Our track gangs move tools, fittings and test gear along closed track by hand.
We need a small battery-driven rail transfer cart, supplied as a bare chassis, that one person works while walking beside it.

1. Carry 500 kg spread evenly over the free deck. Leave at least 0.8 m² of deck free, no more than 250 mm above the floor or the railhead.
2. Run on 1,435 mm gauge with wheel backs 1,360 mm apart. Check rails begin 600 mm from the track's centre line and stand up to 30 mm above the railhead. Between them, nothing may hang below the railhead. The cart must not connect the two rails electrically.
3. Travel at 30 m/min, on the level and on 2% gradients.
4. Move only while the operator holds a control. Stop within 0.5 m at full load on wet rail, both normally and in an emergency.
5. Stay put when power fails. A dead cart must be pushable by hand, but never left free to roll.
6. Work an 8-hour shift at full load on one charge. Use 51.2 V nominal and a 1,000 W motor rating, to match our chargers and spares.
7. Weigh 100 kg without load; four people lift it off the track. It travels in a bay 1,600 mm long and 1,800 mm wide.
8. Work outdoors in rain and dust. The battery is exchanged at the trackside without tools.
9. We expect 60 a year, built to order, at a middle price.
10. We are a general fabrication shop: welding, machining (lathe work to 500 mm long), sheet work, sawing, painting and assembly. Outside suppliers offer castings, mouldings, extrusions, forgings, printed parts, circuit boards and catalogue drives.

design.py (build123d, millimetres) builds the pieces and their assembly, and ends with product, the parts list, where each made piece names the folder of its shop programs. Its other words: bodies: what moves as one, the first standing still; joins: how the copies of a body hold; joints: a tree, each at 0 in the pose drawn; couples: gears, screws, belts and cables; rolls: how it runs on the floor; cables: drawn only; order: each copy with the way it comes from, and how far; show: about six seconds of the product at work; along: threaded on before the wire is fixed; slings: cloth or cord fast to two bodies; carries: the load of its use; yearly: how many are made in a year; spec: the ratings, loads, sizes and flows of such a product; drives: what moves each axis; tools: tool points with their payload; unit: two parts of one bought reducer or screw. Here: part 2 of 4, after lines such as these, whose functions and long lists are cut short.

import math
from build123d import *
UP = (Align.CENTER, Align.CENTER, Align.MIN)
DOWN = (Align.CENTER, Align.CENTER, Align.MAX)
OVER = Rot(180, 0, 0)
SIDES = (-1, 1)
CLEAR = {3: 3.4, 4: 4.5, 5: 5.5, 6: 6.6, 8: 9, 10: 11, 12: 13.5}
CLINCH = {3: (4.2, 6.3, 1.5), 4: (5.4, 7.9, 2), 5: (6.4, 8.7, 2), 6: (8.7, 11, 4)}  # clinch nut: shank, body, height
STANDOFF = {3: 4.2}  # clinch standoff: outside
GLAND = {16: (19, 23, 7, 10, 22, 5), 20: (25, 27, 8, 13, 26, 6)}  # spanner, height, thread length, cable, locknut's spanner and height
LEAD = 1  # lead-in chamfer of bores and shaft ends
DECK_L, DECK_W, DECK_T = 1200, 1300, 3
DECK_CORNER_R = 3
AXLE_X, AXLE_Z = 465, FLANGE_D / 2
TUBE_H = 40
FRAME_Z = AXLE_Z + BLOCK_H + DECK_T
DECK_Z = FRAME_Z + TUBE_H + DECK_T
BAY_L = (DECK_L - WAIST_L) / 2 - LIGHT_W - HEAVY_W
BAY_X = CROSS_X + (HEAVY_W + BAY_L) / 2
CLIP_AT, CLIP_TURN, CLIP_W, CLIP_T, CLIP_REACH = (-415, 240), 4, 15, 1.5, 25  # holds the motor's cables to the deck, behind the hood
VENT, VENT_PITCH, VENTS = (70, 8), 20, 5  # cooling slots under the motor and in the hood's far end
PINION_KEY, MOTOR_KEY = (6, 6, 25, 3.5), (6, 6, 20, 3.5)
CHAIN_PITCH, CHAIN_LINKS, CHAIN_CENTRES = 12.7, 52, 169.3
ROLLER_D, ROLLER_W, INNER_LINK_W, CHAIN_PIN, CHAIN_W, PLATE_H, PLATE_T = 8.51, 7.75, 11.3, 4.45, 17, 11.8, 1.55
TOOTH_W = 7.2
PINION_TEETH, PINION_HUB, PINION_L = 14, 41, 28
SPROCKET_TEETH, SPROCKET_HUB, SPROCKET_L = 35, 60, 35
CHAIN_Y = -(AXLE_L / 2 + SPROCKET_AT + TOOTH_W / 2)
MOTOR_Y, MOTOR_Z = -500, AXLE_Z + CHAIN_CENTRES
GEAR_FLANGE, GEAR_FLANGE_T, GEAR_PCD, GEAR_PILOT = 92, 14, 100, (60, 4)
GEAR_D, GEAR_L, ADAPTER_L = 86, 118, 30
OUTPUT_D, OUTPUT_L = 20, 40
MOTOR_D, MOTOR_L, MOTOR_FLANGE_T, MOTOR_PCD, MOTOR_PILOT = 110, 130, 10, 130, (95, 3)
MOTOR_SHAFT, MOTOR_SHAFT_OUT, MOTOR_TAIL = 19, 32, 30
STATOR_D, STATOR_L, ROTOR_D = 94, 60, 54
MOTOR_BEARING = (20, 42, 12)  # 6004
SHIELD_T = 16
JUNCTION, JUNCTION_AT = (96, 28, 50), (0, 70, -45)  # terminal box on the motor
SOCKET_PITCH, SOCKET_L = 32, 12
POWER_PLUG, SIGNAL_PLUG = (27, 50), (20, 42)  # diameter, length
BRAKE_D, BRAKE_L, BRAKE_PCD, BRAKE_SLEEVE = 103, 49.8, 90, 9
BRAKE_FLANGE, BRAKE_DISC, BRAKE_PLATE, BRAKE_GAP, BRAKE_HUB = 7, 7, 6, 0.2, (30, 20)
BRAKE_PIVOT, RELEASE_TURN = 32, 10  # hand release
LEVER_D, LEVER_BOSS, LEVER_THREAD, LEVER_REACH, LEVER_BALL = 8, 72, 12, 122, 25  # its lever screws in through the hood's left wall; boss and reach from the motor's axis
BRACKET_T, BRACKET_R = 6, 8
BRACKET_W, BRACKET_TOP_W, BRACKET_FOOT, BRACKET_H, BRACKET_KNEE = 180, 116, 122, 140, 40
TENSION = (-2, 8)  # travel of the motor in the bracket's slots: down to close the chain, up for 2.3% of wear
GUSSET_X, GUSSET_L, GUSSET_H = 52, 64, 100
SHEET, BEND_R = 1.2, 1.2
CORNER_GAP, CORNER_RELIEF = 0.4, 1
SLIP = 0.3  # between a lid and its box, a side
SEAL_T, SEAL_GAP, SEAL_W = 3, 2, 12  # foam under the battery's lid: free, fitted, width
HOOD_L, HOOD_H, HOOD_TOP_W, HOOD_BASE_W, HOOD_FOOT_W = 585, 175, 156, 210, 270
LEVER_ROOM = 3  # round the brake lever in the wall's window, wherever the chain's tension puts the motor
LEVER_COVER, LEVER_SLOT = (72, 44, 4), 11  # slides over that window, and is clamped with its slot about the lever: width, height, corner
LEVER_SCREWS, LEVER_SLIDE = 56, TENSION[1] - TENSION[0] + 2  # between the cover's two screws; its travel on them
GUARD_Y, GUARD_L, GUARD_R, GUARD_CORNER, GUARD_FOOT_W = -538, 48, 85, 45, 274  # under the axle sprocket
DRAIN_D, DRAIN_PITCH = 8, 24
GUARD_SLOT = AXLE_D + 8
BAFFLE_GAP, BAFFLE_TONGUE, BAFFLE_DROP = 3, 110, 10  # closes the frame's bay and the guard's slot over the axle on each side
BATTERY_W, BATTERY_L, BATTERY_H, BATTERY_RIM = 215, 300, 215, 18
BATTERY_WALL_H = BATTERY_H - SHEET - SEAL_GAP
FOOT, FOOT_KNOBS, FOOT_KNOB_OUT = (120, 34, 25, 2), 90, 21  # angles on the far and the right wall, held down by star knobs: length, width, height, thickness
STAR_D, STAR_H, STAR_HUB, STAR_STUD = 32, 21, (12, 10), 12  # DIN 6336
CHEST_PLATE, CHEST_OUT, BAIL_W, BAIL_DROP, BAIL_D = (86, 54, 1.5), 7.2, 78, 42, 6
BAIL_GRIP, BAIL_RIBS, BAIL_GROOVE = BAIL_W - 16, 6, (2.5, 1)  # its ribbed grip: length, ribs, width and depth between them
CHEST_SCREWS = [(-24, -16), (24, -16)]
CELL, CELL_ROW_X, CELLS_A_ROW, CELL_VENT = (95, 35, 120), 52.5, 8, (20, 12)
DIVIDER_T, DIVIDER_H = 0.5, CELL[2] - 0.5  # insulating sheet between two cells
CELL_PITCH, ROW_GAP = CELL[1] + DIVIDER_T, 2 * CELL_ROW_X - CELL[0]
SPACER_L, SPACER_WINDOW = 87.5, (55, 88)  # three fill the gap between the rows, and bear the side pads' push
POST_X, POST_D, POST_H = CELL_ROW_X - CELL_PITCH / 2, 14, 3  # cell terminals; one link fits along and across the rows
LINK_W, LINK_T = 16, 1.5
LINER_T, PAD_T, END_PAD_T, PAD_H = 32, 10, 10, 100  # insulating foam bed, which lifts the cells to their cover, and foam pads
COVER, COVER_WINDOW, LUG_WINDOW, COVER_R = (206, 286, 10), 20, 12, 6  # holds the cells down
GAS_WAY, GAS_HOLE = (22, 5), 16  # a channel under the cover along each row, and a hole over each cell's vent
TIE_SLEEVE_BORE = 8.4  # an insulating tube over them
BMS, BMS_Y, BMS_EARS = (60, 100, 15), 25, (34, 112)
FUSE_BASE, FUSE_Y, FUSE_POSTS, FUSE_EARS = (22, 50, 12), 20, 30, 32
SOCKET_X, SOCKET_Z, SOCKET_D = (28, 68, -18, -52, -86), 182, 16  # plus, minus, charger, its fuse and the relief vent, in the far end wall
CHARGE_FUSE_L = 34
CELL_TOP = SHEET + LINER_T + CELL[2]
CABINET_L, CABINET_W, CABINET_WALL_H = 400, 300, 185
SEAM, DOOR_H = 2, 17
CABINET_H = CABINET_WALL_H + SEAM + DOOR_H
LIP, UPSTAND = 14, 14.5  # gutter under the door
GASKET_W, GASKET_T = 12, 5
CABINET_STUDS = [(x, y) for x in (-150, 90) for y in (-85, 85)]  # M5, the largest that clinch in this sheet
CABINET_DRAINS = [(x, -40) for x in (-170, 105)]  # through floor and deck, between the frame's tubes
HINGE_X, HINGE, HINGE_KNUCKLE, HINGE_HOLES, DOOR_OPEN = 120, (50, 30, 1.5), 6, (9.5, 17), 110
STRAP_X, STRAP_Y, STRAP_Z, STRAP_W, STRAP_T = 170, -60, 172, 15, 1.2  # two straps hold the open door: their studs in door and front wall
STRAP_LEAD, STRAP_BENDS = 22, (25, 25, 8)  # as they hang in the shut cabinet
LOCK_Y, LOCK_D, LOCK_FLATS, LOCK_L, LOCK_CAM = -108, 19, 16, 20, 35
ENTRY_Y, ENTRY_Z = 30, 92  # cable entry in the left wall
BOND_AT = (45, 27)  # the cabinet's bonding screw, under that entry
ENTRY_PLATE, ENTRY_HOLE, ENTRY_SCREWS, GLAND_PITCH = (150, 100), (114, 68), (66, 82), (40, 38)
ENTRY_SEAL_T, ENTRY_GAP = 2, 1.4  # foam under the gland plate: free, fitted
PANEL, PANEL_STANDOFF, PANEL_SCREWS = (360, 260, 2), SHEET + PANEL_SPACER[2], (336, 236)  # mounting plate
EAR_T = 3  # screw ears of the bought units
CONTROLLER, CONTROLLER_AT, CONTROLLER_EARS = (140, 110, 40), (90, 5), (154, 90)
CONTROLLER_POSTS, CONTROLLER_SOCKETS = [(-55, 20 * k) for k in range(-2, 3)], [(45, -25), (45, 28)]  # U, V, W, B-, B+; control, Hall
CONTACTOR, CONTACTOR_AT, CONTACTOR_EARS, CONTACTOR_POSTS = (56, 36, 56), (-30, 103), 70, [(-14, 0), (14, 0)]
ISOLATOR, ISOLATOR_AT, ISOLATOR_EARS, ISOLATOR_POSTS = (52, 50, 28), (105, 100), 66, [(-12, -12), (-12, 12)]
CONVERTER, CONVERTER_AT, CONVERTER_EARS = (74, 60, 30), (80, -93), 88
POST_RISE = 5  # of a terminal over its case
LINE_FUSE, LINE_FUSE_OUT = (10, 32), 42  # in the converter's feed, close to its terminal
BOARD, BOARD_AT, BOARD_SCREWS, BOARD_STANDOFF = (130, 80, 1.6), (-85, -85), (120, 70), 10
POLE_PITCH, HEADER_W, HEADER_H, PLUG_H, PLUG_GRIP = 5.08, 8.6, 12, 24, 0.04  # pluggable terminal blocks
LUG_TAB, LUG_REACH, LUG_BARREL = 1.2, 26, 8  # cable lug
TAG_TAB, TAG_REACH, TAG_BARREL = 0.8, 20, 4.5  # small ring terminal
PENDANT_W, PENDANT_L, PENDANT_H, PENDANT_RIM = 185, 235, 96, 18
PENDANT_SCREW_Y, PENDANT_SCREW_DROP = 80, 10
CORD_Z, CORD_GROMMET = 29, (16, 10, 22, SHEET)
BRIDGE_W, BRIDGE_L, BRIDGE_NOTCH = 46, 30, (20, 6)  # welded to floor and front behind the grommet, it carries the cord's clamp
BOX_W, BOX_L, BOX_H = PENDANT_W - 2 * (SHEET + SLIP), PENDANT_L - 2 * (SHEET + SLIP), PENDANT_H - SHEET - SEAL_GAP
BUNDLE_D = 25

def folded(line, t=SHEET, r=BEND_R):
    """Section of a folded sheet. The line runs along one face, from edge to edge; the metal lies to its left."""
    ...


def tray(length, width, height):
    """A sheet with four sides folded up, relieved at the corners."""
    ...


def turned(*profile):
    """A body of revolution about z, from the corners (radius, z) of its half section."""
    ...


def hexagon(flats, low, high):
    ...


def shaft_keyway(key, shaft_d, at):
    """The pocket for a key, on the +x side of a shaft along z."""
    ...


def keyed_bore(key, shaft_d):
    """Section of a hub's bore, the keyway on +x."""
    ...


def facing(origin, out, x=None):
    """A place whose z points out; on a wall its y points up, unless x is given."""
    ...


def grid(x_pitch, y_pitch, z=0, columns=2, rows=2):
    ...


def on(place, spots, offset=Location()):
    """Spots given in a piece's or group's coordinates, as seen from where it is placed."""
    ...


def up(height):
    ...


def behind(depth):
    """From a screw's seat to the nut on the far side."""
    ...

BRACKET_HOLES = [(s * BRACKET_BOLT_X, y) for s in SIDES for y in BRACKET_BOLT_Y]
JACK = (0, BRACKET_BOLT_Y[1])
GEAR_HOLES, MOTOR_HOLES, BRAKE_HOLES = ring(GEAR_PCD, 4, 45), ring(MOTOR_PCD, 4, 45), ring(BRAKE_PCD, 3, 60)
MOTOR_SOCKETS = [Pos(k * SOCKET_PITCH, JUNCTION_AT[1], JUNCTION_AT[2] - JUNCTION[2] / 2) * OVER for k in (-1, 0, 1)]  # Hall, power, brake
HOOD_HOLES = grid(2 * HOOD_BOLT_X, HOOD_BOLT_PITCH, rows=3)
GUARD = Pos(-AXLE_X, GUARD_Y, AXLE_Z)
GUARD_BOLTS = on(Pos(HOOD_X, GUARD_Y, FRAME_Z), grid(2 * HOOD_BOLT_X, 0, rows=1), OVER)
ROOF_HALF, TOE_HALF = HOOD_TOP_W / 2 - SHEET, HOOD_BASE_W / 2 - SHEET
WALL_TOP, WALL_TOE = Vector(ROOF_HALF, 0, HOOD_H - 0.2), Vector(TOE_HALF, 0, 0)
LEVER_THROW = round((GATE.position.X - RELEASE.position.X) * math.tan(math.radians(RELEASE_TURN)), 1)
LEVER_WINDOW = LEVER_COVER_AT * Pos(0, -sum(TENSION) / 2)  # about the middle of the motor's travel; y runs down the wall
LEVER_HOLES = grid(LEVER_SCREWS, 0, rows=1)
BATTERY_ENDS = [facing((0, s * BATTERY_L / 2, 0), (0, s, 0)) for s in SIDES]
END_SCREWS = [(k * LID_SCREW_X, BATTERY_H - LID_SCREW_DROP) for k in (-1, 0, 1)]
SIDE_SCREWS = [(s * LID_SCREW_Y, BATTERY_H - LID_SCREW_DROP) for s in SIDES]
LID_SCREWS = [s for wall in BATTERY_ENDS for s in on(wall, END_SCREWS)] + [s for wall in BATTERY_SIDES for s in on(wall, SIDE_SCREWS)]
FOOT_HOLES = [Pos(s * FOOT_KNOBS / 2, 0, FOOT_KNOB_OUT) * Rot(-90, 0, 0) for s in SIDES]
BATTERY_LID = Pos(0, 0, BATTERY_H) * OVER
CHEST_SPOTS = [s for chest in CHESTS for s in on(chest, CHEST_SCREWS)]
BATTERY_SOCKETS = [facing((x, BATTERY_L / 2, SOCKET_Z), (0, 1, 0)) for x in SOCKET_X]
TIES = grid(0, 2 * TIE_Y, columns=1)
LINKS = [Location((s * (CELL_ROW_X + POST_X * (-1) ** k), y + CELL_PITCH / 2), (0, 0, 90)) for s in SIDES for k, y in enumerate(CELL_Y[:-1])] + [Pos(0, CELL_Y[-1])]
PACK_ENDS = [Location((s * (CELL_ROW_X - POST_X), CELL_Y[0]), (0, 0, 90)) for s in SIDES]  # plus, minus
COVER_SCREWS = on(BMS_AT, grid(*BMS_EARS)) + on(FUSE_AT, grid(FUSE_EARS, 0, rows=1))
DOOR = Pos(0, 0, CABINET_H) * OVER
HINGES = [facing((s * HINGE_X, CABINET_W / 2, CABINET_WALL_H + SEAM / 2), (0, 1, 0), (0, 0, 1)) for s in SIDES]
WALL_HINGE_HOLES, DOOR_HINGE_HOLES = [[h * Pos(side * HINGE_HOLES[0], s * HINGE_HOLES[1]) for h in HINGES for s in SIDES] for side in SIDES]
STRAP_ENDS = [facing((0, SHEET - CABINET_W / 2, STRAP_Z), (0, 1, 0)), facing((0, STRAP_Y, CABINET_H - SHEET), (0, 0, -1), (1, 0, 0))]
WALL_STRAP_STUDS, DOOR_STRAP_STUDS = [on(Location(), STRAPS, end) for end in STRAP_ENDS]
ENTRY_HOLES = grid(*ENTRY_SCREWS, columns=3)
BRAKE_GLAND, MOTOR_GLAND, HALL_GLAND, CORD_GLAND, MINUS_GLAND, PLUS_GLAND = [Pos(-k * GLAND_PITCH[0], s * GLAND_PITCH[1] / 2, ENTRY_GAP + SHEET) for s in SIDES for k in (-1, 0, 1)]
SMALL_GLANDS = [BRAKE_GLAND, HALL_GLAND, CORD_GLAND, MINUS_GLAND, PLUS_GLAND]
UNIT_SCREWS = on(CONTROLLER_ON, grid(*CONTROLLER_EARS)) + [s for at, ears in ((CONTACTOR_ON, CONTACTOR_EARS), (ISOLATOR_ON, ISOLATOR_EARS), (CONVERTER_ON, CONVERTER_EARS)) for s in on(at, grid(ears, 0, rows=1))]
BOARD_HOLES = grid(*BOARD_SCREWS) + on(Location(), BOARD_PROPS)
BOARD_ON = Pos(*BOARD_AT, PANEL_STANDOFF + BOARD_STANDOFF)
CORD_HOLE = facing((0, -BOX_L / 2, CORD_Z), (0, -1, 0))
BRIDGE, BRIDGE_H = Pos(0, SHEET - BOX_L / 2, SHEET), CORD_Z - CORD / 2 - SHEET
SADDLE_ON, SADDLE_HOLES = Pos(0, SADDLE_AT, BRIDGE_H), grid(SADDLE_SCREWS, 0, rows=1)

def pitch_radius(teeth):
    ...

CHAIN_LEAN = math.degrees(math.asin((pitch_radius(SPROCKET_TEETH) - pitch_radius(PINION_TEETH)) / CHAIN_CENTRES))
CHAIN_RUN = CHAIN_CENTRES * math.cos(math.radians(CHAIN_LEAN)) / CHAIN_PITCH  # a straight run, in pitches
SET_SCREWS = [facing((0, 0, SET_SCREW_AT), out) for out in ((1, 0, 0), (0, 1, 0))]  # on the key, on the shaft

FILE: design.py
def make_sprocket(teeth, first_gap, hub_d, length, bore, key, mouth):
    """ISO 606 teeth, centred on z = 0."""
    pitch_r, seat = pitch_radius(teeth), 0.51 * ROLLER_D
    tip_r, half = pitch_r + 0.2 * CHAIN_PITCH, math.radians(70 - 45 / teeth)
    lip = Vector(pitch_r - seat * math.cos(half), seat * math.sin(half))
    out = lip + Vector(math.sin(half - 0.15), math.cos(half - 0.15)) * 0.45 * CHAIN_PITCH
    with BuildSketch() as gap:
        with BuildLine():
            ThreePointArc(lip, (pitch_r - seat, 0), (lip.X, -lip.Y))
            Polyline((lip.X, -lip.Y), (out.X, -out.Y), out, lip)
        make_face()
    with BuildPart() as sprocket:
        add(turned((0, -TOOTH_W / 2), (tip_r - 6, -TOOTH_W / 2), (tip_r, 1.6 - TOOTH_W / 2), (tip_r, TOOTH_W / 2 - 1.6), (tip_r - 6, TOOTH_W / 2),
                   (hub_d / 2, TOOTH_W / 2), (hub_d / 2, length - TOOTH_W / 2), (0, length - TOOTH_W / 2)))
        with BuildSketch():
            with PolarLocations(0, teeth, first_gap):
                add(gap.sketch)
        extrude(amount=TOOTH_W / 2, both=True, mode=Mode.SUBTRACT)
        with BuildSketch():
            add(keyed_bore(key, bore))
        extrude(amount=length, both=True, mode=Mode.SUBTRACT)
        with Locations((0, 0, -TOOTH_W / 2)):
            Cone(bore / 2 + mouth, bore / 2 - 0.5, mouth + 0.5, align=UP, mode=Mode.SUBTRACT)  # clears the shoulder's radius
        with Locations(*SET_SCREWS):
            Cylinder(6 / 2, hub_d, align=UP, mode=Mode.SUBTRACT)
    return sprocket.part


def chain_pins():
    """Clockwise from where the chain leaves the small sprocket, which lies at the origin."""
    small, large, axle = pitch_radius(PINION_TEETH), pitch_radius(SPROCKET_TEETH), Vector(CHAIN_CENTRES, 0)
    wrap = SPROCKET_TEETH * (0.5 + CHAIN_LEAN / 180)
    way = lambda degrees: Vector(1, 0).rotate(Axis.Z, degrees)
    for s in range(CHAIN_LINKS):
        if s < CHAIN_RUN:
            yield way(90 + CHAIN_LEAN) * small + way(CHAIN_LEAN) * s * CHAIN_PITCH
        elif s < CHAIN_RUN + wrap:
            yield axle + way(90 + CHAIN_LEAN - (s - CHAIN_RUN) * 360 / SPROCKET_TEETH) * large
        elif s < 2 * CHAIN_RUN + wrap:
            yield axle + way(-90 - CHAIN_LEAN) * large + way(180 - CHAIN_LEAN) * (s - CHAIN_RUN - wrap) * CHAIN_PITCH
        else:
            yield way(90 + CHAIN_LEAN + (CHAIN_LINKS - s) * 360 / PINION_TEETH) * small


def make_chain():
    pins = list(chain_pins())
    links = [Location((p + q) / 2, (0, 0, math.degrees(math.atan2(q.Y - p.Y, q.X - p.X)))) for p, q in zip(pins, pins[1:] + pins[:1])]
    with BuildPart() as chain:
        for first, inside in ((0, ROLLER_W / 2), (1, INNER_LINK_W / 2 + 0.1)):
            with BuildSketch(Plane.XY.offset(inside), Plane.XY.offset(-inside - PLATE_T)):
                with Locations(*links[first::2]):
                    SlotCenterToCenter(CHAIN_PITCH, PLATE_H)
            extrude(amount=PLATE_T)
        with Locations(*pins):
            Cylinder(ROLLER_D / 2, ROLLER_W + 1)
            Cylinder(CHAIN_PIN / 2, CHAIN_W)
    return chain.part


def make_motor_bracket():
    """The foot lies on z = 0, and the gearhead's face on y = 0."""
    upright, axis_z = Plane.XZ.offset(-BRACKET_R), MOTOR_Z - DECK_Z
    with BuildPart() as bracket:
        with BuildSketch(Plane.YZ):
            add(folded([(-BRACKET_T, BRACKET_H), (-BRACKET_T, 0), (BRACKET_FOOT, 0)], BRACKET_T, BRACKET_R))
        extrude(amount=BRACKET_W / 2, both=True)
        with BuildSketch(upright):
            for s in SIDES:
                Polygon((s * BRACKET_W / 2, BRACKET_KNEE), (s * BRACKET_W / 2, BRACKET_H), (s * BRACKET_TOP_W / 2, BRACKET_H), align=None)
            with Locations((0, axis_z + sum(TENSION) / 2)):
                SlotCenterToCenter(TENSION[1] - TENSION[0], GEAR_PILOT[0] + 0.5, rotation=90)
                with Locations(*[hole.position for hole in GEAR_HOLES]):
                    SlotCenterToCenter(TENSION[1] - TENSION[0], CLEAR[8], rotation=90)
        extrude(amount=BRACKET_R + BRACKET_T, mode=Mode.SUBTRACT)
        with Locations(*BRACKET_HOLES, JACK):
            Hole(CLEAR[10] / 2)
    return bracket.part


def make_gusset():
    clip = BRACKET_R + 2
    with BuildPart() as gusset:
        with BuildSketch():
            Polygon((clip, 0), (GUSSET_L, 0), (GUSSET_L, clip), (clip, GUSSET_H), (0, GUSSET_H), (0, clip), align=None)
        extrude(amount=BRACKET_T)
    return gusset.part


def make_gearhead_case():
    with BuildPart() as case:
        with BuildSketch():
            RectangleRounded(GEAR_FLANGE, GEAR_FLANGE, 8)
        extrude(amount=-GEAR_FLANGE_T)
        Cylinder(GEAR_PILOT[0] / 2, GEAR_PILOT[1], align=UP)
        Cylinder(GEAR_D / 2, GEAR_L, align=DOWN)
        with BuildSketch(Plane.XY.offset(-GEAR_L)):
            RectangleRounded(MOTOR_D, MOTOR_D, 8)
        extrude(amount=ADAPTER_L)
        with Locations(*GEAR_HOLES):
            Cylinder(8 / 2, GEAR_FLANGE_T, align=DOWN, mode=Mode.SUBTRACT)
        with Locations(*on(Pos(0, 0, -GEAR_L), MOTOR_HOLES)):
            Cylinder(8 / 2, 20, align=UP, mode=Mode.SUBTRACT)
        # from the front: oil seal and output bearings, ring gear, input bearing, coupling room, the motor's register
        add(turned((0, 5), (12.55, 5), (12.55, -29.5), (35, -29.5), (35, 38 - GEAR_L), (16.05, 38 - GEAR_L), (16.05, 26 - GEAR_L), (36, 26 - GEAR_L),
                   (36, MOTOR_PILOT[1] + 1 - GEAR_L), (MOTOR_PILOT[0] / 2 + 0.02, MOTOR_PILOT[1] + 1 - GEAR_L), (MOTOR_PILOT[0] / 2 + 0.02, -GEAR_L), (0, -GEAR_L)), mode=Mode.SUBTRACT)
    return case.part


PINION_KEY_AT = MOTOR_Y - CHAIN_Y + (TOOTH_W - PINION_L) / 2
INPUT_KEY_AT, BRAKE_KEY_AT = MOTOR_SHAFT_OUT - 13, -MOTOR_L - BRAKE_FLANGE - BRAKE_HUB[1] / 2


def make_gearhead_output():
    """Planet carrier and shaft; a shoulder stops the sprocket."""
    # The carriers of both stages are drawn as one
    shoulder = PINION_KEY_AT - PINION_L / 2
    with BuildPart() as output:
        add(turned((0, OUTPUT_L), (OUTPUT_D / 2 - LEAD, OUTPUT_L), (OUTPUT_D / 2 - 0.01, OUTPUT_L - LEAD), (OUTPUT_D / 2 - 0.01, shoulder), (12.5, shoulder), (12.5, -30),
                   (34, -30), (34, 40 - GEAR_L), (11.5, 40 - GEAR_L), (11.5, 61 - GEAR_L), (0, 61 - GEAR_L)))
        add(shaft_keyway(PINION_KEY, OUTPUT_D, PINION_KEY_AT), mode=Mode.SUBTRACT)
    return output.part


def make_gearhead_input():
    """Sun gear and keyed coupling, about the motor's face."""
    with BuildPart() as sun:
        add(turned((0, 6), (22, 6), (22, 25.5), (16, 25.5), (16, 38.2), (18, 38.2), (18, 39.5), (11, 39.5), (11, 60), (0, 60)))
        with BuildSketch():
            add(keyed_bore(MOTOR_KEY, MOTOR_SHAFT))
        extrude(amount=MOTOR_SHAFT_OUT + 1, mode=Mode.SUBTRACT)
    return sun.part


def make_motor_case():
    with BuildPart() as case:
        Cylinder(MOTOR_D / 2, MOTOR_L, align=DOWN)
        with BuildSketch(Plane.XY.offset(-SHIELD_T)):  # cooling ribs
            with PolarLocations(MOTOR_D / 2, 17, 120, 318):
                Rectangle(8, 9)
        extrude(amount=2 * SHIELD_T - MOTOR_L, mode=Mode.SUBTRACT)
        with BuildSketch():
            RectangleRounded(MOTOR_D, MOTOR_D, 8)
            with Locations(*MOTOR_HOLES):
                Circle(CLEAR[8] / 2, mode=Mode.SUBTRACT)
        extrude(amount=-MOTOR_FLANGE_T)
        Cylinder(MOTOR_PILOT[0] / 2, MOTOR_PILOT[1], align=UP)
        with Locations(JUNCTION_AT):
            Box(*JUNCTION)
            with Locations((0, -JUNCTION[1] / 2)):
                Box(40, 16, JUNCTION[2] - 10)
        for spot, plug in zip(MOTOR_SOCKETS, (SIGNAL_PLUG, POWER_PLUG, SIGNAL_PLUG)):
            with Locations(spot):
                Cylinder(plug[0] / 2 - 2, SOCKET_L, align=UP)
        seat, lip, room = MOTOR_BEARING[1] / 2, MOTOR_BEARING[0] / 2 + 0.5, STATOR_D / 2
        outer = SHIELD_T - MOTOR_BEARING[2]
        add(turned((0, 5), (lip, 5), (lip, -outer), (seat, -outer), (seat, -SHIELD_T), (room, -SHIELD_T), (room, SHIELD_T - MOTOR_L), (seat, SHIELD_T - MOTOR_L),
                   (seat, outer - MOTOR_L), (lip, outer - MOTOR_L), (lip, -MOTOR_L), (0, -MOTOR_L)), mode=Mode.SUBTRACT)
        with Locations(*on(Pos(0, 0, -MOTOR_L) * OVER, BRAKE_HOLES)):
            Cylinder(5 / 2, 13, align=DOWN, mode=Mode.SUBTRACT)
    return case.part


def make_motor_stator():
    with BuildPart() as stator:
        Cylinder(STATOR_D / 2, STATOR_L)
        with PolarLocations((STATOR_D + ROTOR_D) / 4, 12):  # coil heads
            Box(13, 14, STATOR_L + 20)
        Hole(ROTOR_D / 2 + 0.6)
    return stator.part


def make_hall_board():
    with BuildPart() as board:
        Cylinder(STATOR_D / 2 - 5, 1.6, align=UP)
        Hole(MOTOR_BEARING[1] / 2 + 2)
        with Locations(*[Rot(0, 0, turn) * Pos(ROTOR_D / 2 - 1, 0, 1.6) for turn in (60, 90, 120)]):
            Box(3, 4, 5, align=UP)  # three Hall sensors
    return board.part


def make_motor_rotor():
    shaft, journal = MOTOR_SHAFT / 2 - 0.01, MOTOR_BEARING[0] / 2 - 0.02
    with BuildPart() as rotor:
        add(turned((0, MOTOR_SHAFT_OUT), (shaft - LEAD, MOTOR_SHAFT_OUT), (shaft, MOTOR_SHAFT_OUT - LEAD), (shaft, 0), (journal, 0), (journal, -SHIELD_T - 0.1), (12, -SHIELD_T - 0.1),
                   (12, SHIELD_T + 0.1 - MOTOR_L), (journal, SHIELD_T + 0.1 - MOTOR_L), (journal, -MOTOR_L - BRAKE_FLANGE), (shaft, -MOTOR_L - BRAKE_FLANGE),
                   (shaft, LEAD - MOTOR_L - MOTOR_TAIL), (shaft - LEAD, -MOTOR_L - MOTOR_TAIL), (0, -MOTOR_L - MOTOR_TAIL)))
        with Locations((0, 0, -MOTOR_L / 2)):
            Cylinder(ROTOR_D / 2, STATOR_L + 10)
        for at in (INPUT_KEY_AT, BRAKE_KEY_AT):
            add(shaft_keyway(MOTOR_KEY, MOTOR_SHAFT, at), mode=Mode.SUBTRACT)
    return rotor.part


def make_round_plug(d, length):
    """A keyed cable plug, from the face that carries its socket; the coupling ring screws on."""
    with BuildPart() as plug:
        add(turned((d / 2 - 2, 2), (d / 2, 2), (d / 2, 16), (d / 2 - 2, 16), (d / 2 - 2, length - 12), (d / 2 - 4, length), (0, length), (0, SOCKET_L), (d / 2 - 2, SOCKET_L)))
        with Locations((0, 0, 4)):
            with PolarLocations(d / 2, 8):
                Box(1, 2, 10, align=UP, mode=Mode.SUBTRACT)
    return plug.part


COIL_AT = BRAKE_FLANGE + BRAKE_DISC + BRAKE_PLATE + BRAKE_GAP


def make_brake_body():
    with BuildPart() as body:
        with Locations((0, 0, COIL_AT)):
            Cylinder(BRAKE_D / 2, BRAKE_L - COIL_AT, align=UP)
        chamfer(body.edges().group_by(Axis.Z)[-1], 1)
        Cylinder(BRAKE_D / 2, BRAKE_FLANGE, align=UP)
        with Locations(*BRAKE_HOLES):
            Cylinder(BRAKE_SLEEVE / 2, COIL_AT + 1, align=UP)
            Hole(5.3 / 2)
        Hole(BRAKE_HUB[0] / 2 + 0.5)
        with Locations(Location((0, 0, BRAKE_PIVOT), (90, 0, 0)) * Pos(0, 0, -BRAKE_D / 2 + 1) * OVER, Location((0, 0, BRAKE_PIVOT), (90, 0, 0)) * Pos(0, 0, BRAKE_D / 2 - 1)):
            Cylinder(3, 6, align=UP)  # pivots of the hand release
        with Locations((2 - BRAKE_D / 2, 0, BRAKE_PIVOT - 9)):
            Box(8, 20, 5.4, align=(Align.MAX, Align.CENTER, Align.CENTER))  # its switch, open while the brake is freed by hand
    return body.part


def make_brake_armature():
    with BuildPart() as plate:
        with BuildSketch(Plane.XY.offset(BRAKE_FLANGE + BRAKE_DISC)):
            Circle(BRAKE_D / 2 - 0.5)
            Circle(BRAKE_HUB[0] / 2 + 0.5, mode=Mode.SUBTRACT)
            with Locations(*BRAKE_HOLES):
                Circle(BRAKE_SLEEVE / 2 + 0.2, mode=Mode.SUBTRACT)  # it slides on the sleeves
        extrude(amount=BRAKE_PLATE)
    return plate.part


def make_brake_disc():
    with BuildPart() as disc:
        with Locations((0, 0, BRAKE_FLANGE)):
            Cylinder((BRAKE_PCD - BRAKE_SLEEVE) / 2 - 1, BRAKE_DISC, align=UP)
            Cylinder(BRAKE_HUB[0] / 2, BRAKE_HUB[1], align=UP)
        with BuildSketch():
            add(keyed_bore(MOTOR_KEY, MOTOR_SHAFT))
        extrude(amount=BRAKE_L, mode=Mode.SUBTRACT)
    return disc.part


LEVER_SEAT = facing((-LEVER_BOSS, 0, BRAKE_PIVOT), (-1, 0, 0))


def make_brake_release():
    with BuildPart() as yoke:
        with BuildSketch(Plane.XY.offset(BRAKE_PIVOT)):
            Circle(BRAKE_D / 2 + 5.5)
            Circle(BRAKE_D / 2 + 2.5, mode=Mode.SUBTRACT)
            with Locations((8, 0)):
                Rectangle(BRAKE_D, 2 * BRAKE_D, align=(Align.MIN, Align.CENTER), mode=Mode.SUBTRACT)
        extrude(amount=6, both=True)
        with Locations(LEVER_SEAT):
            Cylinder(6, LEVER_BOSS - BRAKE_D / 2 - 4, align=DOWN)
            Hole(LEVER_D / 2, LEVER_THREAD + 2)
        with Locations(Location((0, 0, BRAKE_PIVOT), (90, 0, 0))):
            Hole(3.05)
    return yoke.part


def make_brake_lever():
    with BuildPart() as lever:
        add(shank(LEVER_D, LEVER_THREAD))
        Cylinder(LEVER_D / 2, LEVER_REACH - LEVER_BOSS, align=UP)
        with Locations((0, 0, LEVER_REACH - LEVER_BOSS)):
            Sphere(LEVER_BALL / 2)
    return lever.part


# ======== Hood

def make_hood():
    """Roof and both ends, about the middle of the foot."""
    knee = HOOD_H - BEND_R - SHEET - CORNER_RELIEF
    with BuildPart() as hood:
        with BuildSketch(Plane.YZ):
            add(folded([(HOOD_L / 2, knee), (HOOD_L / 2, HOOD_H), (-HOOD_L / 2, HOOD_H), (-HOOD_L / 2, knee)]))
        extrude(amount=ROOF_HALF, both=True)
        with BuildSketch(Plane.XZ.offset(-HOOD_L / 2), Plane.XZ.offset(HOOD_L / 2 - SHEET)):
            Polygon((-TOE_HALF, 0), (TOE_HALF, 0), (ROOF_HALF, knee), (-ROOF_HALF, knee), align=None)
        extrude(amount=SHEET)
        with BuildSketch(Plane.XZ.offset(-HOOD_L / 2)):
            with Locations((0, 0.6 * HOOD_H)):
                with GridLocations(0, VENT_PITCH, 1, VENTS):
                    SlotOverall(*VENT)
        extrude(amount=SHEET, mode=Mode.SUBTRACT)
    return hood.part


def make_hood_side():
    """A sloping wall with its foot."""
    with BuildPart() as side:
        with BuildSketch(Plane.XZ):
            add(folded([(ROOF_HALF, WALL_TOP.Z), (TOE_HALF, 0), (HOOD_FOOT_W / 2, 0)]))
        extrude(amount=HOOD_L / 2, both=True)
        with Locations(*HOOD_HOLES):
            Hole(CLEAR[6] / 2)
    return side.part


def make_hood_lever_side():
    clear = LEVER_D + 2 * LEVER_ROOM
    with BuildPart() as side:
        add(make_hood_side())
        with BuildSketch(Plane(LEVER_WINDOW)):
            RectangleRounded(LEVER_THROW + clear, TENSION[1] - TENSION[0] + clear, LEVER_ROOM)
            with Locations(*LEVER_HOLES):
                Circle(CLINCH[4][0] / 2)
        extrude(amount=-2 * SHEET, mode=Mode.SUBTRACT)
    return side.part


def make_lever_cover():
    """Keeps fingers and rain out of the window. Its slot is plain, so the lever springs back as soon as it is let go."""
    with BuildPart() as cover:
        with BuildSketch():
            RectangleRounded(*LEVER_COVER)
            SlotCenterToCenter(LEVER_THROW, LEVER_SLOT, mode=Mode.SUBTRACT)
            with Locations(*LEVER_HOLES):
                SlotCenterToCenter(LEVER_SLIDE, CLEAR[4], rotation=90, mode=Mode.SUBTRACT)
        extrude(amount=SHEET)
    return cover.part


def guard_outline(top):
    half = [(GUARD_R - GUARD_CORNER, -GUARD_R), (GUARD_R, GUARD_CORNER - GUARD_R), (GUARD_R, top)]
    return [(-x, z) for x, z in reversed(half)] + half


def make_chain_guard():
    """About the axle."""
    top = FRAME_Z - AXLE_Z - SHEET
    with BuildPart() as guard:
        with BuildSketch(Plane.XZ):
            add(folded([(-GUARD_FOOT_W / 2, top), *guard_outline(top), (GUARD_FOOT_W / 2, top)]))
        extrude(amount=GUARD_L / 2, both=True)
        for d, spots in ((CLEAR[6], on(GUARD.inverse(), GUARD_BOLTS)), (DRAIN_D, grid(DRAIN_PITCH, 0, -GUARD_R, 3, 1))):
            with Locations(*spots):
                Hole(d / 2, 2 * SHEET)
    return guard.part


def make_guard_side():
    top = FRAME_Z - AXLE_Z - SHEET - BEND_R
    with BuildPart() as side:
        with BuildSketch() as outline:
            Polygon(*guard_outline(top), align=None)
            SlotCenterPoint((0, top), (0, 0), GUARD_SLOT, mode=Mode.SUBTRACT)
            fillet(outline.vertices().filter_by(lambda v: abs(v.Y) > 1), BEND_R + SHEET)
        extrude(amount=SHEET)
    return side.part


def make_chain_baffle():
    """About the axle."""
    under = FRAME_Z - AXLE_Z
    with BuildPart() as baffle:
        with BuildSketch() as outline:
            with Locations((AXLE_X - BAY_X, under)):
                Rectangle(BAY_L, TUBE_H, align=(Align.CENTER, Align.MIN))
            with Locations((0, -BAFFLE_DROP)):
                Rectangle(BAFFLE_TONGUE, under + BAFFLE_DROP, align=(Align.CENTER, Align.MIN))
            SlotCenterPoint((0, -GUARD_SLOT), (0, 0), GUARD_SLOT, mode=Mode.SUBTRACT)
            fillet(outline.vertices().group_by(Axis.Y)[0], DECK_CORNER_R)
        extrude(amount=DECK_T)
    return baffle.part


# ======== Battery

def make_battery_case():
    """Floor and both end walls."""
    with BuildPart() as case:
        with BuildSketch(Plane.YZ):
            add(folded([(-BATTERY_L / 2, BATTERY_WALL_H), (-BATTERY_L / 2, 0), (BATTERY_L / 2, 0), (BATTERY_L / 2, BATTERY_WALL_H)]))
        extrude(amount=BATTERY_W / 2 - SHEET, both=True)
        for d, spots in ((CLINCH[4][0], [s for wall in BATTERY_ENDS for s in on(wall, END_SCREWS)]), (CLINCH[5][0], CHEST_SPOTS), (SOCKET_D + 0.2, BATTERY_SOCKETS),
                         (5, TIES)):
            with Locations(*spots):
                Hole(d / 2, 2 * SHEET)
    return case.part


def make_battery_side():
    with BuildPart() as side:
        with BuildSketch() as outline:
            Rectangle(BATTERY_L, BATTERY_WALL_H, align=(Align.CENTER, Align.MIN))
            fillet(outline.vertices().group_by(Axis.Y)[0], BEND_R + SHEET)
        extrude(amount=SHEET)
        with Locations(*SIDE_SCREWS):
            Hole(CLINCH[4][0] / 2)
    return side.part


def make_battery_foot():
    """An angle; its back lies on z = 0, and its sole on y = 0."""
    length, width, high, t = FOOT
    with BuildPart() as foot:
        with BuildSketch(Plane.YZ):
            add(folded([(0, width), (0, 0), (high, 0)], t, t))
        extrude(amount=length / 2, both=True)
        with Locations(*FOOT_HOLES):
            Hole(CLEAR[6] / 2 + 0.5)  # wide, so that the knobs find their nuts
    return foot.part


def make_star_knob():
    with BuildPart() as knob:
        with BuildSketch(Plane.XY.offset(STAR_HUB[1])) as star:
            Circle(STAR_D / 2)
            with PolarLocations(STAR_D * 0.56, 7):
                Circle(STAR_D * 0.15, mode=Mode.SUBTRACT)
            fillet(star.vertices(), 2)
        extrude(amount=STAR_H - STAR_HUB[1])
        Cylinder(STAR_HUB[0] / 2, STAR_HUB[1], align=UP)
        add(shank(6, STAR_STUD))
    return knob.part


def make_battery_lid():
    with BuildPart() as lid:
        add(tray(BATTERY_W + 2 * (SHEET + SLIP), BATTERY_L + 2 * (SHEET + SLIP), BATTERY_RIM))
        with Locations(*on(BATTERY_LID.inverse(), LID_SCREWS, up(SLIP + SHEET))):
            Hole(CLEAR[4] / 2, 2 * SHEET)
    return lid.part


def lid_seal(width, length):
    with BuildPart() as gasket:
        with BuildSketch():
            Rectangle(width, length)
            RectangleRounded(width - 2 * SEAL_W, length - 2 * SEAL_W, 3, mode=Mode.SUBTRACT)
        extrude(amount=SEAL_T)
    return gasket.part


def make_lid_gasket():
    return lid_seal(BATTERY_W, BATTERY_L)


def make_chest_plate():
    """Plate of a folding handle, about the bail's pivot."""
    width, high, t = CHEST_PLATE
    with BuildPart() as plate:
        with BuildSketch():
            with Locations((0, 6 - high / 2)):
                RectangleRounded(width, high, 3)
        extrude(amount=t)
        with Locations(Location((0, 0, CHEST_OUT), (0, 90, 0))):
            Cylinder(6, BAIL_W - 22)
            Cylinder(BAIL_D / 2 + 0.1, BAIL_W - 22, mode=Mode.SUBTRACT)
        with Locations(*grid(BAIL_W, 0, rows=1)):
            with Locations((0, BAIL_D / 2 + 1, 0)):
                Box(6, 2, 18, align=UP)  # these stop the bail when it is level
        with Locations(*CHEST_SCREWS):
            Hole(CLEAR[5] / 2)
    return plate.part

def make_chest_bail():
    grip_r, pitch = CHEST_OUT - CHEST_PLATE[2], BAIL_GRIP / BAIL_RIBS
    with BuildPart() as bail:
        with BuildLine(Plane.XY.offset(CHEST_OUT)):
            path = FilletPolyline((0, 0), (BAIL_W / 2, 0), (BAIL_W / 2, -BAIL_DROP), (-BAIL_W / 2, -BAIL_DROP), (-BAIL_W / 2, 0), (-1, 0), radius=6)
        with BuildSketch(Plane.YZ):
            with Locations((0, CHEST_OUT)):
                Circle(BAIL_D / 2)
        sweep()
        with Locations(Location((0, -BAIL_DROP, CHEST_OUT), (0, 90, 0))):
            Cylinder(grip_r - BAIL_GROOVE[1], BAIL_GRIP)
            with Locations(*[up((k - (BAIL_RIBS - 1) / 2) * pitch) for k in range(BAIL_RIBS)]):
                Cylinder(grip_r, pitch - BAIL_GROOVE[0])
    return bail.part


def make_cell():
    with BuildPart() as cell:
        with BuildSketch():
            RectangleRounded(*CELL[:2], 2)
        extrude(amount=CELL[2])
        with Locations(*grid(2 * POST_X, 0, CELL[2], rows=1)):
            Cylinder(POST_D / 2, POST_H, align=UP)
            Hole(6 / 2, 8)
        with BuildSketch(Plane.XY.offset(CELL[2])):
            SlotOverall(*CELL_VENT)  # burst vent
        extrude(amount=-0.5, mode=Mode.SUBTRACT)
    return cell.part


def make_cell_divider():
    with BuildPart() as divider:
        Box(CELL[0], DIVIDER_H, DIVIDER_T, align=(Align.CENTER, Align.MIN, Align.MIN))
    return divider.part


def make_row_spacer():
    with BuildPart() as spacer:
        with BuildSketch():
            with Locations((0, DIVIDER_H / 2)):
                RectangleRounded(SPACER_L, DIVIDER_H, COVER_R)
                RectangleRounded(*SPACER_WINDOW, COVER_R, mode=Mode.SUBTRACT)
        extrude(amount=ROW_GAP)
    return spacer.part


def make_tie_sleeve():
    with BuildPart() as sleeve:
        Cylinder(ROW_GAP / 2, DIVIDER_H, align=UP)
        Hole(TIE_SLEEVE_BORE / 2)
    return sleeve.part


def make_cell_link():
    with BuildPart() as link:
        with BuildSketch():
            SlotCenterToCenter(CELL_PITCH, LINK_W)
        extrude(amount=LINK_T)
        with GridLocations(CELL_PITCH, 0, 2, 1):
            Hole(CLEAR[6] / 2)
    return link.part


def make_cell_liner():
    with BuildPart() as liner:
        with BuildSketch():
            RectangleRounded(*COVER[:2], COVER_R)
        extrude(amount=LINER_T)
        with Locations(*TIES):
            Hole(TIE_SLEEVE_BORE / 2)
    return liner.part


def foam_pad(length, thick):
    with BuildPart() as pad:
        Box(length, PAD_H, thick, align=UP)
    return pad.part


def make_end_pad():
    return foam_pad(2 * CELL_ROW_X + CELL[0] - PAD_T, END_PAD_T)


def make_side_pad():
    return foam_pad(CELLS_A_ROW * CELL_PITCH - PAD_T, PAD_T)


LUG_WINDOWS = on(Location(), PACK_ENDS, Pos(LUG_WINDOW / 2, 0))


def make_cell_cover():
    with BuildPart() as cover:
        with BuildSketch():
            RectangleRounded(*COVER[:2], COVER_R)
            with Locations(*LINKS):
                SlotCenterToCenter(CELL_PITCH, COVER_WINDOW, mode=Mode.SUBTRACT)
            with Locations(*LUG_WINDOWS):
                SlotCenterToCenter(LUG_WINDOW, COVER_WINDOW, mode=Mode.SUBTRACT)
        extrude(amount=COVER[2])
        with GridLocations(2 * CELL_ROW_X, 0, 2, 1):
            Box(GAS_WAY[0], COVER[1], GAS_WAY[1], align=UP, mode=Mode.SUBTRACT)
        with GridLocations(2 * CELL_ROW_X, CELL_PITCH, 2, CELLS_A_ROW):
            Hole(GAS_HOLE / 2)
        with Locations(*TIES):
            Hole(CLEAR[5] / 2)
        with Locations(*on(Pos(0, 0, -CELL_TOP), COVER_SCREWS)):
            Hole(4 / 2)  # M4
    return cover.part


def eared_case(size, screws, posts=()):
    """The case of a bought electrical unit: its flange takes M4 screws, its terminals M6."""
    with BuildPart() as unit:
        with BuildSketch():
            RectangleRounded(max(size[0], 2 * screws[-1].position.X + 10), max(size[1], 2 * screws[-1].position.Y + 10), 4)
            with Locations(*screws):
                Circle(CLEAR[4] / 2, mode=Mode.SUBTRACT)
        extrude(amount=EAR_T)
        with BuildSketch():
            RectangleRounded(*size[:2], 3)
        extrude(amount=size[2])
        for x, y in posts:
            with Locations((x, y, size[2])):
                Cylinder(POST_D / 2, POST_RISE, align=UP)
                Hole(6 / 2, 8)
    return unit.part


def make_bms():
    with BuildPart() as bms:
        add(eared_case(BMS, grid(*BMS_EARS)))
        with Locations((0, 12, BMS[2])):
            with GridLocations(8, 0, 6, 1):
                Box(3, 60, 6, mode=Mode.SUBTRACT)  # heat spreader
        with Locations((0, -35, BMS[2])):
            Box(52, 6, 6, align=UP)  # plug for the cell taps and the thermistor
    return bms.part


def make_thermistor():
    with BuildPart() as bead:
        Box(8, 4, 2.5, align=UP)
    return bead.part


def make_fuse_holder():
    with BuildPart() as holder:
        add(eared_case(FUSE_BASE, grid(FUSE_EARS, 0, rows=1)))
        with Locations((0, 0, FUSE_BASE[2])):
            Box(14, 14, 8, mode=Mode.SUBTRACT)
            with GridLocations(0, FUSE_POSTS, 1, 2):
                Hole(6 / 2, 10)
    return holder.part


def make_fuse():
    with BuildPart() as fuse:
        with BuildSketch():
            SlotCenterToCenter(FUSE_POSTS, 12, rotation=90)
        extrude(amount=1)
        Box(13, 13, 7)
        with GridLocations(0, FUSE_POSTS, 1, 2):
            Hole(6.4 / 2)
    return fuse.part


def make_panel_socket():
    """A keyed round socket; its flange lies on the wall's outside."""
    with BuildPart() as socket:
        Cylinder(SOCKET_D / 2 + 4, 3, align=UP)
        Cylinder(SOCKET_D / 2, 3 + SOCKET_L, align=UP)
        Cylinder(SOCKET_D / 2, 10, align=DOWN)
        Cylinder(5, 18, align=DOWN)
        with Locations((0, 0, 3 + SOCKET_L)):
            Hole(SOCKET_D / 2 - 2.5, 9)
            Box(2, SOCKET_D / 2 - 1, 9, align=(Align.CENTER, Align.MIN, Align.MAX), mode=Mode.SUBTRACT)
    return socket.part


def make_socket_cap():
    with BuildPart() as cap:
        Cylinder(SOCKET_D / 2 + 2, SOCKET_L + 2, align=UP)
        chamfer(cap.edges().group_by(Axis.Z)[-1], 1)
        Cylinder(SOCKET_D / 2, SOCKET_L, align=UP, mode=Mode.SUBTRACT)
    return cap.part


def make_charge_fuse():
    """A panel holder; its cap unscrews from outside."""
    with BuildPart() as holder:
        Cylinder(SOCKET_D / 2 + 2, 3, align=UP)
        Cylinder(SOCKET_D / 2, 14, align=UP)
        chamfer(holder.edges().group_by(Axis.Z)[-1], 1)
        Cylinder(SOCKET_D / 2, 10, align=DOWN)
        Cylinder(6, CHARGE_FUSE_L, align=DOWN)
        with Locations((0, 0, 14)):
            Box(1.2, SOCKET_D, 4, mode=Mode.SUBTRACT)
    return holder.part


def make_relief_vent():
    """A membrane lets the case breathe; its cap lifts if a cell vents."""
    with BuildPart() as vent:
        add(hexagon(SOCKET_D + 3, 0, 3))
        Cylinder(SOCKET_D / 2 + 1, 9, align=UP)
        Cylinder(SOCKET_D / 2, 10, align=DOWN)
        with Locations(behind(10)):
            Hole(SOCKET_D / 2 - 2, 17)
        with Locations((0, 0, 5)):
            with PolarLocations(SOCKET_D / 2, 4):
                Box(SOCKET_D / 2, 7, 3, mode=Mode.SUBTRACT)
    return vent.part


def make_lug(tab, reach, barrel):
    with BuildPart() as lug:
        with BuildSketch():
            Circle(6)
            Rectangle(12, barrel - 1, align=(Align.MIN, Align.CENTER))
            Circle(6.4 / 2, mode=Mode.SUBTRACT)
        extrude(amount=tab)
        with Locations(facing((reach, 0, barrel / 2 - 0.1), (1, 0, 0))):
            Cylinder(barrel / 2, reach - 10, align=DOWN)
            Hole(barrel / 2 - 0.7, reach / 3)
    return lug.part


def make_upright_lug():
    with BuildPart() as lug:
        with BuildSketch():
            SlotCenterPoint((POST_D / 2 - 1, 0), (0, 0), 12)
            Circle(6.4 / 2, mode=Mode.SUBTRACT)
        extrude(amount=LUG_TAB)
        with Locations((POST_D - 2, 0, LUG_REACH - 10)):
            Cylinder(LUG_BARREL / 2, LUG_REACH - 11, align=DOWN)
            Hole(LUG_BARREL / 2 - 0.7, LUG_REACH / 3)
    return lug.part


# ======== Cabinet

# An end's gutter fills the notch in the front's and the back's, and is welded to them along floor and upstand, so that rain leaves by the door's seam
GUTTER_L = CABINET_W - 2 * (LIP - BEND_R - CORNER_RELIEF + CORNER_GAP)


def make_cabinet_body():
    """Floor, front and back, each with its side of the gutter."""
    half = [(CABINET_W / 2, 0), (CABINET_W / 2, CABINET_WALL_H), (CABINET_W / 2 - LIP, CABINET_WALL_H), (CABINET_W / 2 - LIP, CABINET_WALL_H + UPSTAND)]
    with BuildPart() as body:
        with BuildSketch(Plane.YZ):
            add(folded([(-y, z) for y, z in reversed(half)] + half))
        extrude(amount=CABINET_L / 2 - SHEET, both=True)
        with Locations(*grid(CABINET_L, 0, CABINET_WALL_H, rows=1)):
            Box(2 * (LIP + SHEET + CORNER_GAP), GUTTER_L + 2 * CORNER_GAP, 3 * UPSTAND, mode=Mode.SUBTRACT)
        for d, spots in ((5, CABINET_STUDS + grid(*PANEL_SCREWS) + WALL_STRAP_STUDS), (DRAIN_D, CABINET_DRAINS), (CLINCH[3][0], WALL_HINGE_HOLES)):
            with Locations(*spots):
                Hole(d / 2, 2 * SHEET)
    return body.part


def make_cabinet_end():
    """Its outer face lies on z = 0."""
    with BuildPart() as end:
        with BuildSketch() as outline:
            Rectangle(CABINET_W, CABINET_WALL_H, align=(Align.CENTER, Align.MIN))
            fillet(outline.vertices(), BEND_R + SHEET)
            with Locations((0, CABINET_WALL_H)):
                Rectangle(GUTTER_L + 2 * SHEET, 2 * (BEND_R + SHEET + CORNER_RELIEF), mode=Mode.SUBTRACT)
        extrude(amount=SHEET)
        with BuildSketch(Plane.YZ):
            add(folded([(CABINET_WALL_H - LIP, 0), (CABINET_WALL_H, 0), (CABINET_WALL_H, LIP), (CABINET_WALL_H + UPSTAND, LIP)]))
        extrude(amount=GUTTER_L / 2, both=True)
    return end.part


def make_cabinet_entry_end():
    with BuildPart() as end:
        add(make_cabinet_end())
        with BuildSketch():
            with Locations((ENTRY_Y, ENTRY_Z)):
                RectangleRounded(*ENTRY_HOLE, 4)
                with Locations(*ENTRY_HOLES):
                    Circle(CLINCH[4][0] / 2)
            with Locations(BOND_AT):
                Circle(CLINCH[4][0] / 2)
        extrude(amount=SHEET, mode=Mode.SUBTRACT)
    return end.part


def make_gland_plate():
    with BuildPart() as plate:
        with BuildSketch():
            RectangleRounded(*ENTRY_PLATE, 4)
        extrude(amount=SHEET)
        for d, spots in ((CLEAR[4], ENTRY_HOLES), (16.2, SMALL_GLANDS), (20.2, [MOTOR_GLAND])):
            with Locations(*spots):
                Hole(d / 2)
    return plate.part


def make_entry_gasket():
    with BuildPart() as gasket:
        with BuildSketch():
            RectangleRounded(*ENTRY_PLATE, 4)
            RectangleRounded(*ENTRY_HOLE, 4, mode=Mode.SUBTRACT)
        extrude(amount=ENTRY_SEAL_T)
        with Locations(*ENTRY_HOLES):
            Hole(CLEAR[4] / 2)
    return gasket.part


def make_door():
    with BuildPart() as door:
        add(tray(CABINET_L, CABINET_W, DOOR_H))
        with Locations(*on(DOOR.inverse(), DOOR_HINGE_HOLES)):
            Hole(CLINCH[3][0] / 2, 2 * SHEET)
        with Locations(*on(DOOR.inverse(), DOOR_STRAP_STUDS)):
            Hole(5 / 2)
        with BuildSketch():
            with Locations((0, -LOCK_Y)):
                Circle(LOCK_D / 2 + 0.1)
                Rectangle(LOCK_FLATS + 0.2, 2 * LOCK_D, mode=Mode.INTERSECT)
        extrude(amount=SHEET, mode=Mode.SUBTRACT)
    return door.part


def make_door_gasket():
    length, width = CABINET_L - 2 * LIP - SHEET, CABINET_W - 2 * LIP - SHEET
    with BuildPart() as gasket:
        with BuildSketch():
            RectangleRounded(length + GASKET_W, width + GASKET_W, 8)
            RectangleRounded(length - GASKET_W, width - GASKET_W, 3, mode=Mode.SUBTRACT)
        extrude(amount=GASKET_T)
    return gasket.part


HINGE_PIN = (HINGES[0] * up(HINGE_KNUCKLE / 2)).position
STRAP_L = round((HINGE_PIN + (STRAP_ENDS[1].position - HINGE_PIN).rotate(Axis.X, -DOOR_OPEN) - STRAP_ENDS[0].position).length)  # between its eyelets


def make_door_strap():
    wall, roof, leg = SHEET - CABINET_W / 2, CABINET_H - SHEET, STRAP_Y + STRAP_LEAD
    low = (STRAP_Z + roof + leg - wall + STRAP_LEAD - (2 - math.pi / 2) * sum(STRAP_BENDS) - STRAP_L) / 2
    with BuildPart() as strap:
        with BuildSketch(Plane.YZ):
            with BuildLine():
                for t in (0, STRAP_T):
                    FilletPolyline((wall + t, STRAP_Z + STRAP_W / 2), (wall + t, low + t), (leg - t, low + t), (leg - t, roof - t), (STRAP_Y - STRAP_W / 2, roof - t), radius=[r - t for r in STRAP_BENDS])
                Line((wall, STRAP_Z + STRAP_W / 2), (wall + STRAP_T, STRAP_Z + STRAP_W / 2))
                Line((STRAP_Y - STRAP_W / 2, roof), (STRAP_Y - STRAP_W / 2, roof - STRAP_T))
            make_face()
        extrude(amount=STRAP_W / 2, both=True)
        with Locations(*STRAP_ENDS):
            Hole(CLEAR[5] / 2, 2 * STRAP_T)
    return strap.part


def hinge_leaf(side, knuckles):
    """The pin runs along y; five knuckles share its length."""
    length, width, t = HINGE
    with BuildPart() as leaf:
        with Locations((side * (width / 4 + HINGE_KNUCKLE / 4 + 0.1), 0, 0)):
            Box(width / 2 - HINGE_KNUCKLE / 2 - 0.2, length, t, align=UP)
        for k in knuckles:
            with Locations((side * HINGE_KNUCKLE / 2, k * length / 5, 0)):
                Box(HINGE_KNUCKLE, length / 5 - 0.2, t, align=UP)
            with Locations(Location((0, k * length / 5, HINGE_KNUCKLE / 2), (90, 0, 0))):
                Cylinder(HINGE_KNUCKLE / 2, length / 5 - 0.2)
        with Locations(*[(side * HINGE_HOLES[0], s * HINGE_HOLES[1]) for s in SIDES]):
            Hole(CLEAR[3] / 2)
    return leaf.part


def make_wall_leaf():
    with BuildPart() as leaf:
        add(hinge_leaf(-1, (-2, 0, 2)))
        with Locations(Location((0, 0, HINGE_KNUCKLE / 2), (90, 0, 0))):
            Cylinder(1.5, HINGE[0] - 1)
    return leaf.part


def make_door_leaf():
    with BuildPart() as leaf:
        add(hinge_leaf(1, (-1, 1)))
        with Locations(Location((0, 0, HINGE_KNUCKLE / 2), (90, 0, 0))):
            Hole(1.53)
    return leaf.part


def make_lock_barrel():
    with BuildPart() as barrel:
        Cylinder(LOCK_D / 2, LOCK_L, align=DOWN)
        Box(LOCK_D, LOCK_FLATS, 2 * LOCK_L, mode=Mode.INTERSECT)
        Cylinder(23 / 2, 2.5, align=UP)
        chamfer(barrel.edges().group_by(Axis.Z)[-1], 1)
        Hole(13.1 / 2)
    return barrel.part


def make_lock_plug():
    with BuildPart() as plug:
        with Locations((0, 0, 2.5)):
            Cylinder(13 / 2, LOCK_L + 3, align=DOWN)
            Box(2.3, 7.8, 32, mode=Mode.SUBTRACT)  # keyway
    return plug.part


def make_lock_cam():
    with BuildPart() as cam:
        with BuildSketch(Plane.XY.offset(-LOCK_L - 0.2)):
            with Locations((LOCK_CAM / 2 - 4, 0)):
                RectangleRounded(LOCK_CAM + 8, 16, 4)
        extrude(amount=-2)
        with BuildSketch(Plane.YZ.offset(LOCK_D / 2)):  # this ramp draws the door in
            Polygon((-8, -LOCK_L - 1.8), (-2, -LOCK_L - 0.2), (-8, -LOCK_L - 0.2), align=None)
        extrude(amount=LOCK_CAM, mode=Mode.SUBTRACT)
        add(hexagon(8, -LOCK_L - 5.7, -LOCK_L - 1))
        add(make_lock_plug(), mode=Mode.SUBTRACT)
    return cam.part


def make_mounting_plate():
    with BuildPart() as plate:
        with BuildSketch():
            RectangleRounded(*PANEL[:2], 5)
        extrude(amount=PANEL[2])
        for d, spots in ((CLEAR[5], grid(*PANEL_SCREWS)), (CLINCH[4][0], UNIT_SCREWS), (STANDOFF[3], on(BOARD_ON, BOARD_HOLES))):
            with Locations(*[(s.position.X, s.position.Y) for s in spots]):
                Hole(d / 2)
    return plate.part


def make_header(poles):
    """Socket of a pluggable terminal block; the notch at one end keys it."""
    with BuildPart() as header:
        Box(poles * POLE_PITCH + 2, HEADER_W, HEADER_H, align=UP)
        with Locations((0, 0, HEADER_H)):
            Box(poles * POLE_PITCH, HEADER_W - 2, 8, align=DOWN, mode=Mode.SUBTRACT)
            with Locations((poles * POLE_PITCH / 2, HEADER_W / 2 - 1)):
                Box(3, 3, 8, align=DOWN, mode=Mode.SUBTRACT)
    return header.part


def make_block_plug(poles):
    """Plug with its cable hood, in the socket's coordinates."""
    with BuildPart() as plug:
        with Locations((0, 0, HEADER_H)):
            Box(poles * POLE_PITCH + PLUG_GRIP, HEADER_W - 2 + PLUG_GRIP, 7.5, align=DOWN)
            Box(poles * POLE_PITCH + 2, 11.5, PLUG_H / 2, align=UP)
            with Locations((poles * POLE_PITCH / 2 - 0.75, HEADER_W / 2 - 1)):
                Box(1.4, 2.8, 7.5, align=DOWN)
        with BuildSketch(Plane.XY.offset(HEADER_H + PLUG_H / 2)):
            Rectangle(poles * POLE_PITCH + 2, 11.5)
        with BuildSketch(Plane.XY.offset(HEADER_H + PLUG_H)):
            Rectangle(12, 11.5)
        loft()
    return plug.part


def make_controller():
    with BuildPart() as controller:
        add(eared_case(CONTROLLER, grid(*CONTROLLER_EARS), CONTROLLER_POSTS))
        with Locations((-8, 0, CONTROLLER[2])):
            with GridLocations(0, 10, 1, 10):
                Box(44, 5, 16, mode=Mode.SUBTRACT)  # cooling ribs
        for at, poles in zip(CONTROLLER_SOCKETS, (8, 6)):
            with Locations((*at, CONTROLLER[2])):
                add(make_header(poles))
    return controller.part


def make_contactor():
    with BuildPart() as contactor:
        add(eared_case(CONTACTOR, grid(CONTACTOR_EARS, 0, rows=1), CONTACTOR_POSTS))
        with Locations((0, -CONTACTOR[1] / 2, 16)):
            Box(16, 12, 8)  # coil plug
    return contactor.part


def make_precharge_resistor():
    """Its two ring tags lie under the contactor's terminal screws."""
    with BuildPart() as resistor:
        with BuildSketch():
            with Locations(*CONTACTOR_POSTS):
                Circle(6)
                Rectangle(3, 14, align=(Align.CENTER, Align.MIN))
                Circle(6.4 / 2, mode=Mode.SUBTRACT)
        extrude(amount=TAG_TAB)
        with Locations((0, 16, 0)):
            Box(34, 9, 9, align=UP)
    return resistor.part


def make_isolator():
    with BuildPart() as isolator:
        add(eared_case(ISOLATOR, grid(ISOLATOR_EARS, 0, rows=1), ISOLATOR_POSTS))
        with Locations((14, -10, ISOLATOR[2])):
            Cylinder(4, 6, align=UP)  # trip button
            with Locations((7, 8)):
                Box(4, 22, 4, align=UP)  # reset lever
    return isolator.part


def make_converter():
    with BuildPart() as converter:
        add(eared_case(CONVERTER, grid(CONVERTER_EARS, 0, rows=1)))
        with Locations((0, 0, CONVERTER[2])):
            with GridLocations(0, 7, 1, 7):
                Box(CONVERTER[0], 4, 14, mode=Mode.SUBTRACT)
    return converter.part


def make_interlock_board():
    with BuildPart() as board:
        Box(*BOARD, align=UP)
        with Locations(*BOARD_HOLES):
            Hole(3.2 / 2)
    return board.part


def make_gland(d):
    """Body, seal and dome nut."""
    flats, high, thread, cable = GLAND[d][:4]
    with BuildPart() as gland:
        Cylinder(flats / 2 - 0.5, high, align=UP)
        fillet(gland.edges().group_by(Axis.Z)[-1], flats / 6)
        add(hexagon(flats, 1, 0.24 * high))
        add(hexagon(flats, 0.3 * high, 0.64 * high))
        Cylinder(d / 2, thread, align=DOWN)
        Hole(cable / 2 + 0.3)
    return gland.part


def make_grommet(hole, bore, flange, panel):
    with BuildPart() as grommet:
        Cylinder(flange / 2, 2.2, align=UP)
        fillet(grommet.edges().group_by(Axis.Z)[-1], 1.5)
        Cylinder(hole / 2, panel, align=DOWN)
        with Locations((0, 0, -panel)):
            Cone(hole / 2 - 0.5, hole / 2 + 0.15 * (hole - bore), 3, align=DOWN)  # push-in lip
        Hole(bore / 2)
    return grommet.part


def make_cable_tie(bundle):
    with BuildPart() as tie:
        Cylinder(bundle / 2 + 1.3, 4.8)
        with Locations((bundle / 2 + 3, 0)):
            Box(5.6, 8, 7.9)
        with Locations((bundle / 2 + 4, 9)):
            Box(1.3, 12, 4.8)  # tail
        Hole(bundle / 2)
    return tie.part


def make_cable_clip():
    """A lined P-clip; the bundle runs along y."""
    with BuildPart() as clip:
        with BuildSketch(Plane.XZ):
            with Locations((0, BUNDLE_D / 2 + CLIP_T)):
                Circle(BUNDLE_D / 2 + CLIP_T)
            Rectangle(CLIP_REACH + CLIP_W / 2, CLIP_T, align=(Align.MAX, Align.MIN))
            with Locations((0, BUNDLE_D / 2 + CLIP_T)):
                Circle(BUNDLE_D / 2, mode=Mode.SUBTRACT)
        extrude(amount=CLIP_W / 2, both=True)
        with Locations((-CLIP_REACH, 0)):
            Hole(CLEAR[6] / 2)
    return clip.part


def make_line_fuse():
    """A holder that is spliced into its wire, along z."""
    with BuildPart() as holder:
        Cylinder(LINE_FUSE[0] / 2, LINE_FUSE[1], align=UP)
        chamfer(holder.edges().filter_by(GeomType.CIRCLE), 2)
        Hole(1)
    return holder.part


# ======== Button box

def make_button_box():
    """Floor, front and back."""
    with BuildPart() as box:
        with BuildSketch(Plane.YZ):
            add(folded([(-BOX_L / 2, BOX_H), (-BOX_L / 2, 0), (BOX_L / 2, 0), (BOX_L / 2, BOX_H)]))
        extrude(amount=BOX_W / 2 - SHEET, both=True)
        with Locations(CORD_HOLE):
            Hole(CORD_GROMMET[0] / 2, 2 * SHEET)
    return box.part


def make_button_box_side():
    with BuildPart() as side:
        with BuildSketch() as outline:
            Rectangle(BOX_L, BOX_H, align=(Align.CENTER, Align.MIN))
            fillet(outline.vertices().group_by(Axis.Y)[0], BEND_R + SHEET)
        extrude(amount=SHEET)
        with Locations(*[(s * PENDANT_SCREW_Y, PENDANT_H - PENDANT_SCREW_DROP) for s in SIDES]):
            Hole(CLINCH[4][0] / 2)
    return side.part


def make_cord_bridge():
    """A channel on its legs; the box's front wall lies on y = 0."""
    half = BRIDGE_W / 2
    with BuildPart() as bridge:
        with BuildSketch(Plane.XZ):
            add(folded([(half, 0), (half, BRIDGE_H), (-half, BRIDGE_H), (-half, 0)]))
        extrude(amount=-BRIDGE_L)
        chamfer(bridge.edges().group_by(Axis.Z)[0].group_by(Axis.Y)[0], BEND_R + CORNER_RELIEF)  # clears the box's bend
        with BuildSketch(Plane.XY.offset(BRIDGE_H)):
            RectangleRounded(BRIDGE_NOTCH[0], 2 * BRIDGE_NOTCH[1], 2)  # clears the grommet's lip
        extrude(amount=-SHEET, mode=Mode.SUBTRACT)
        with Locations(*on(SADDLE_ON, SADDLE_HOLES)):
            Hole(CLINCH[4][0] / 2)
    return bridge.part
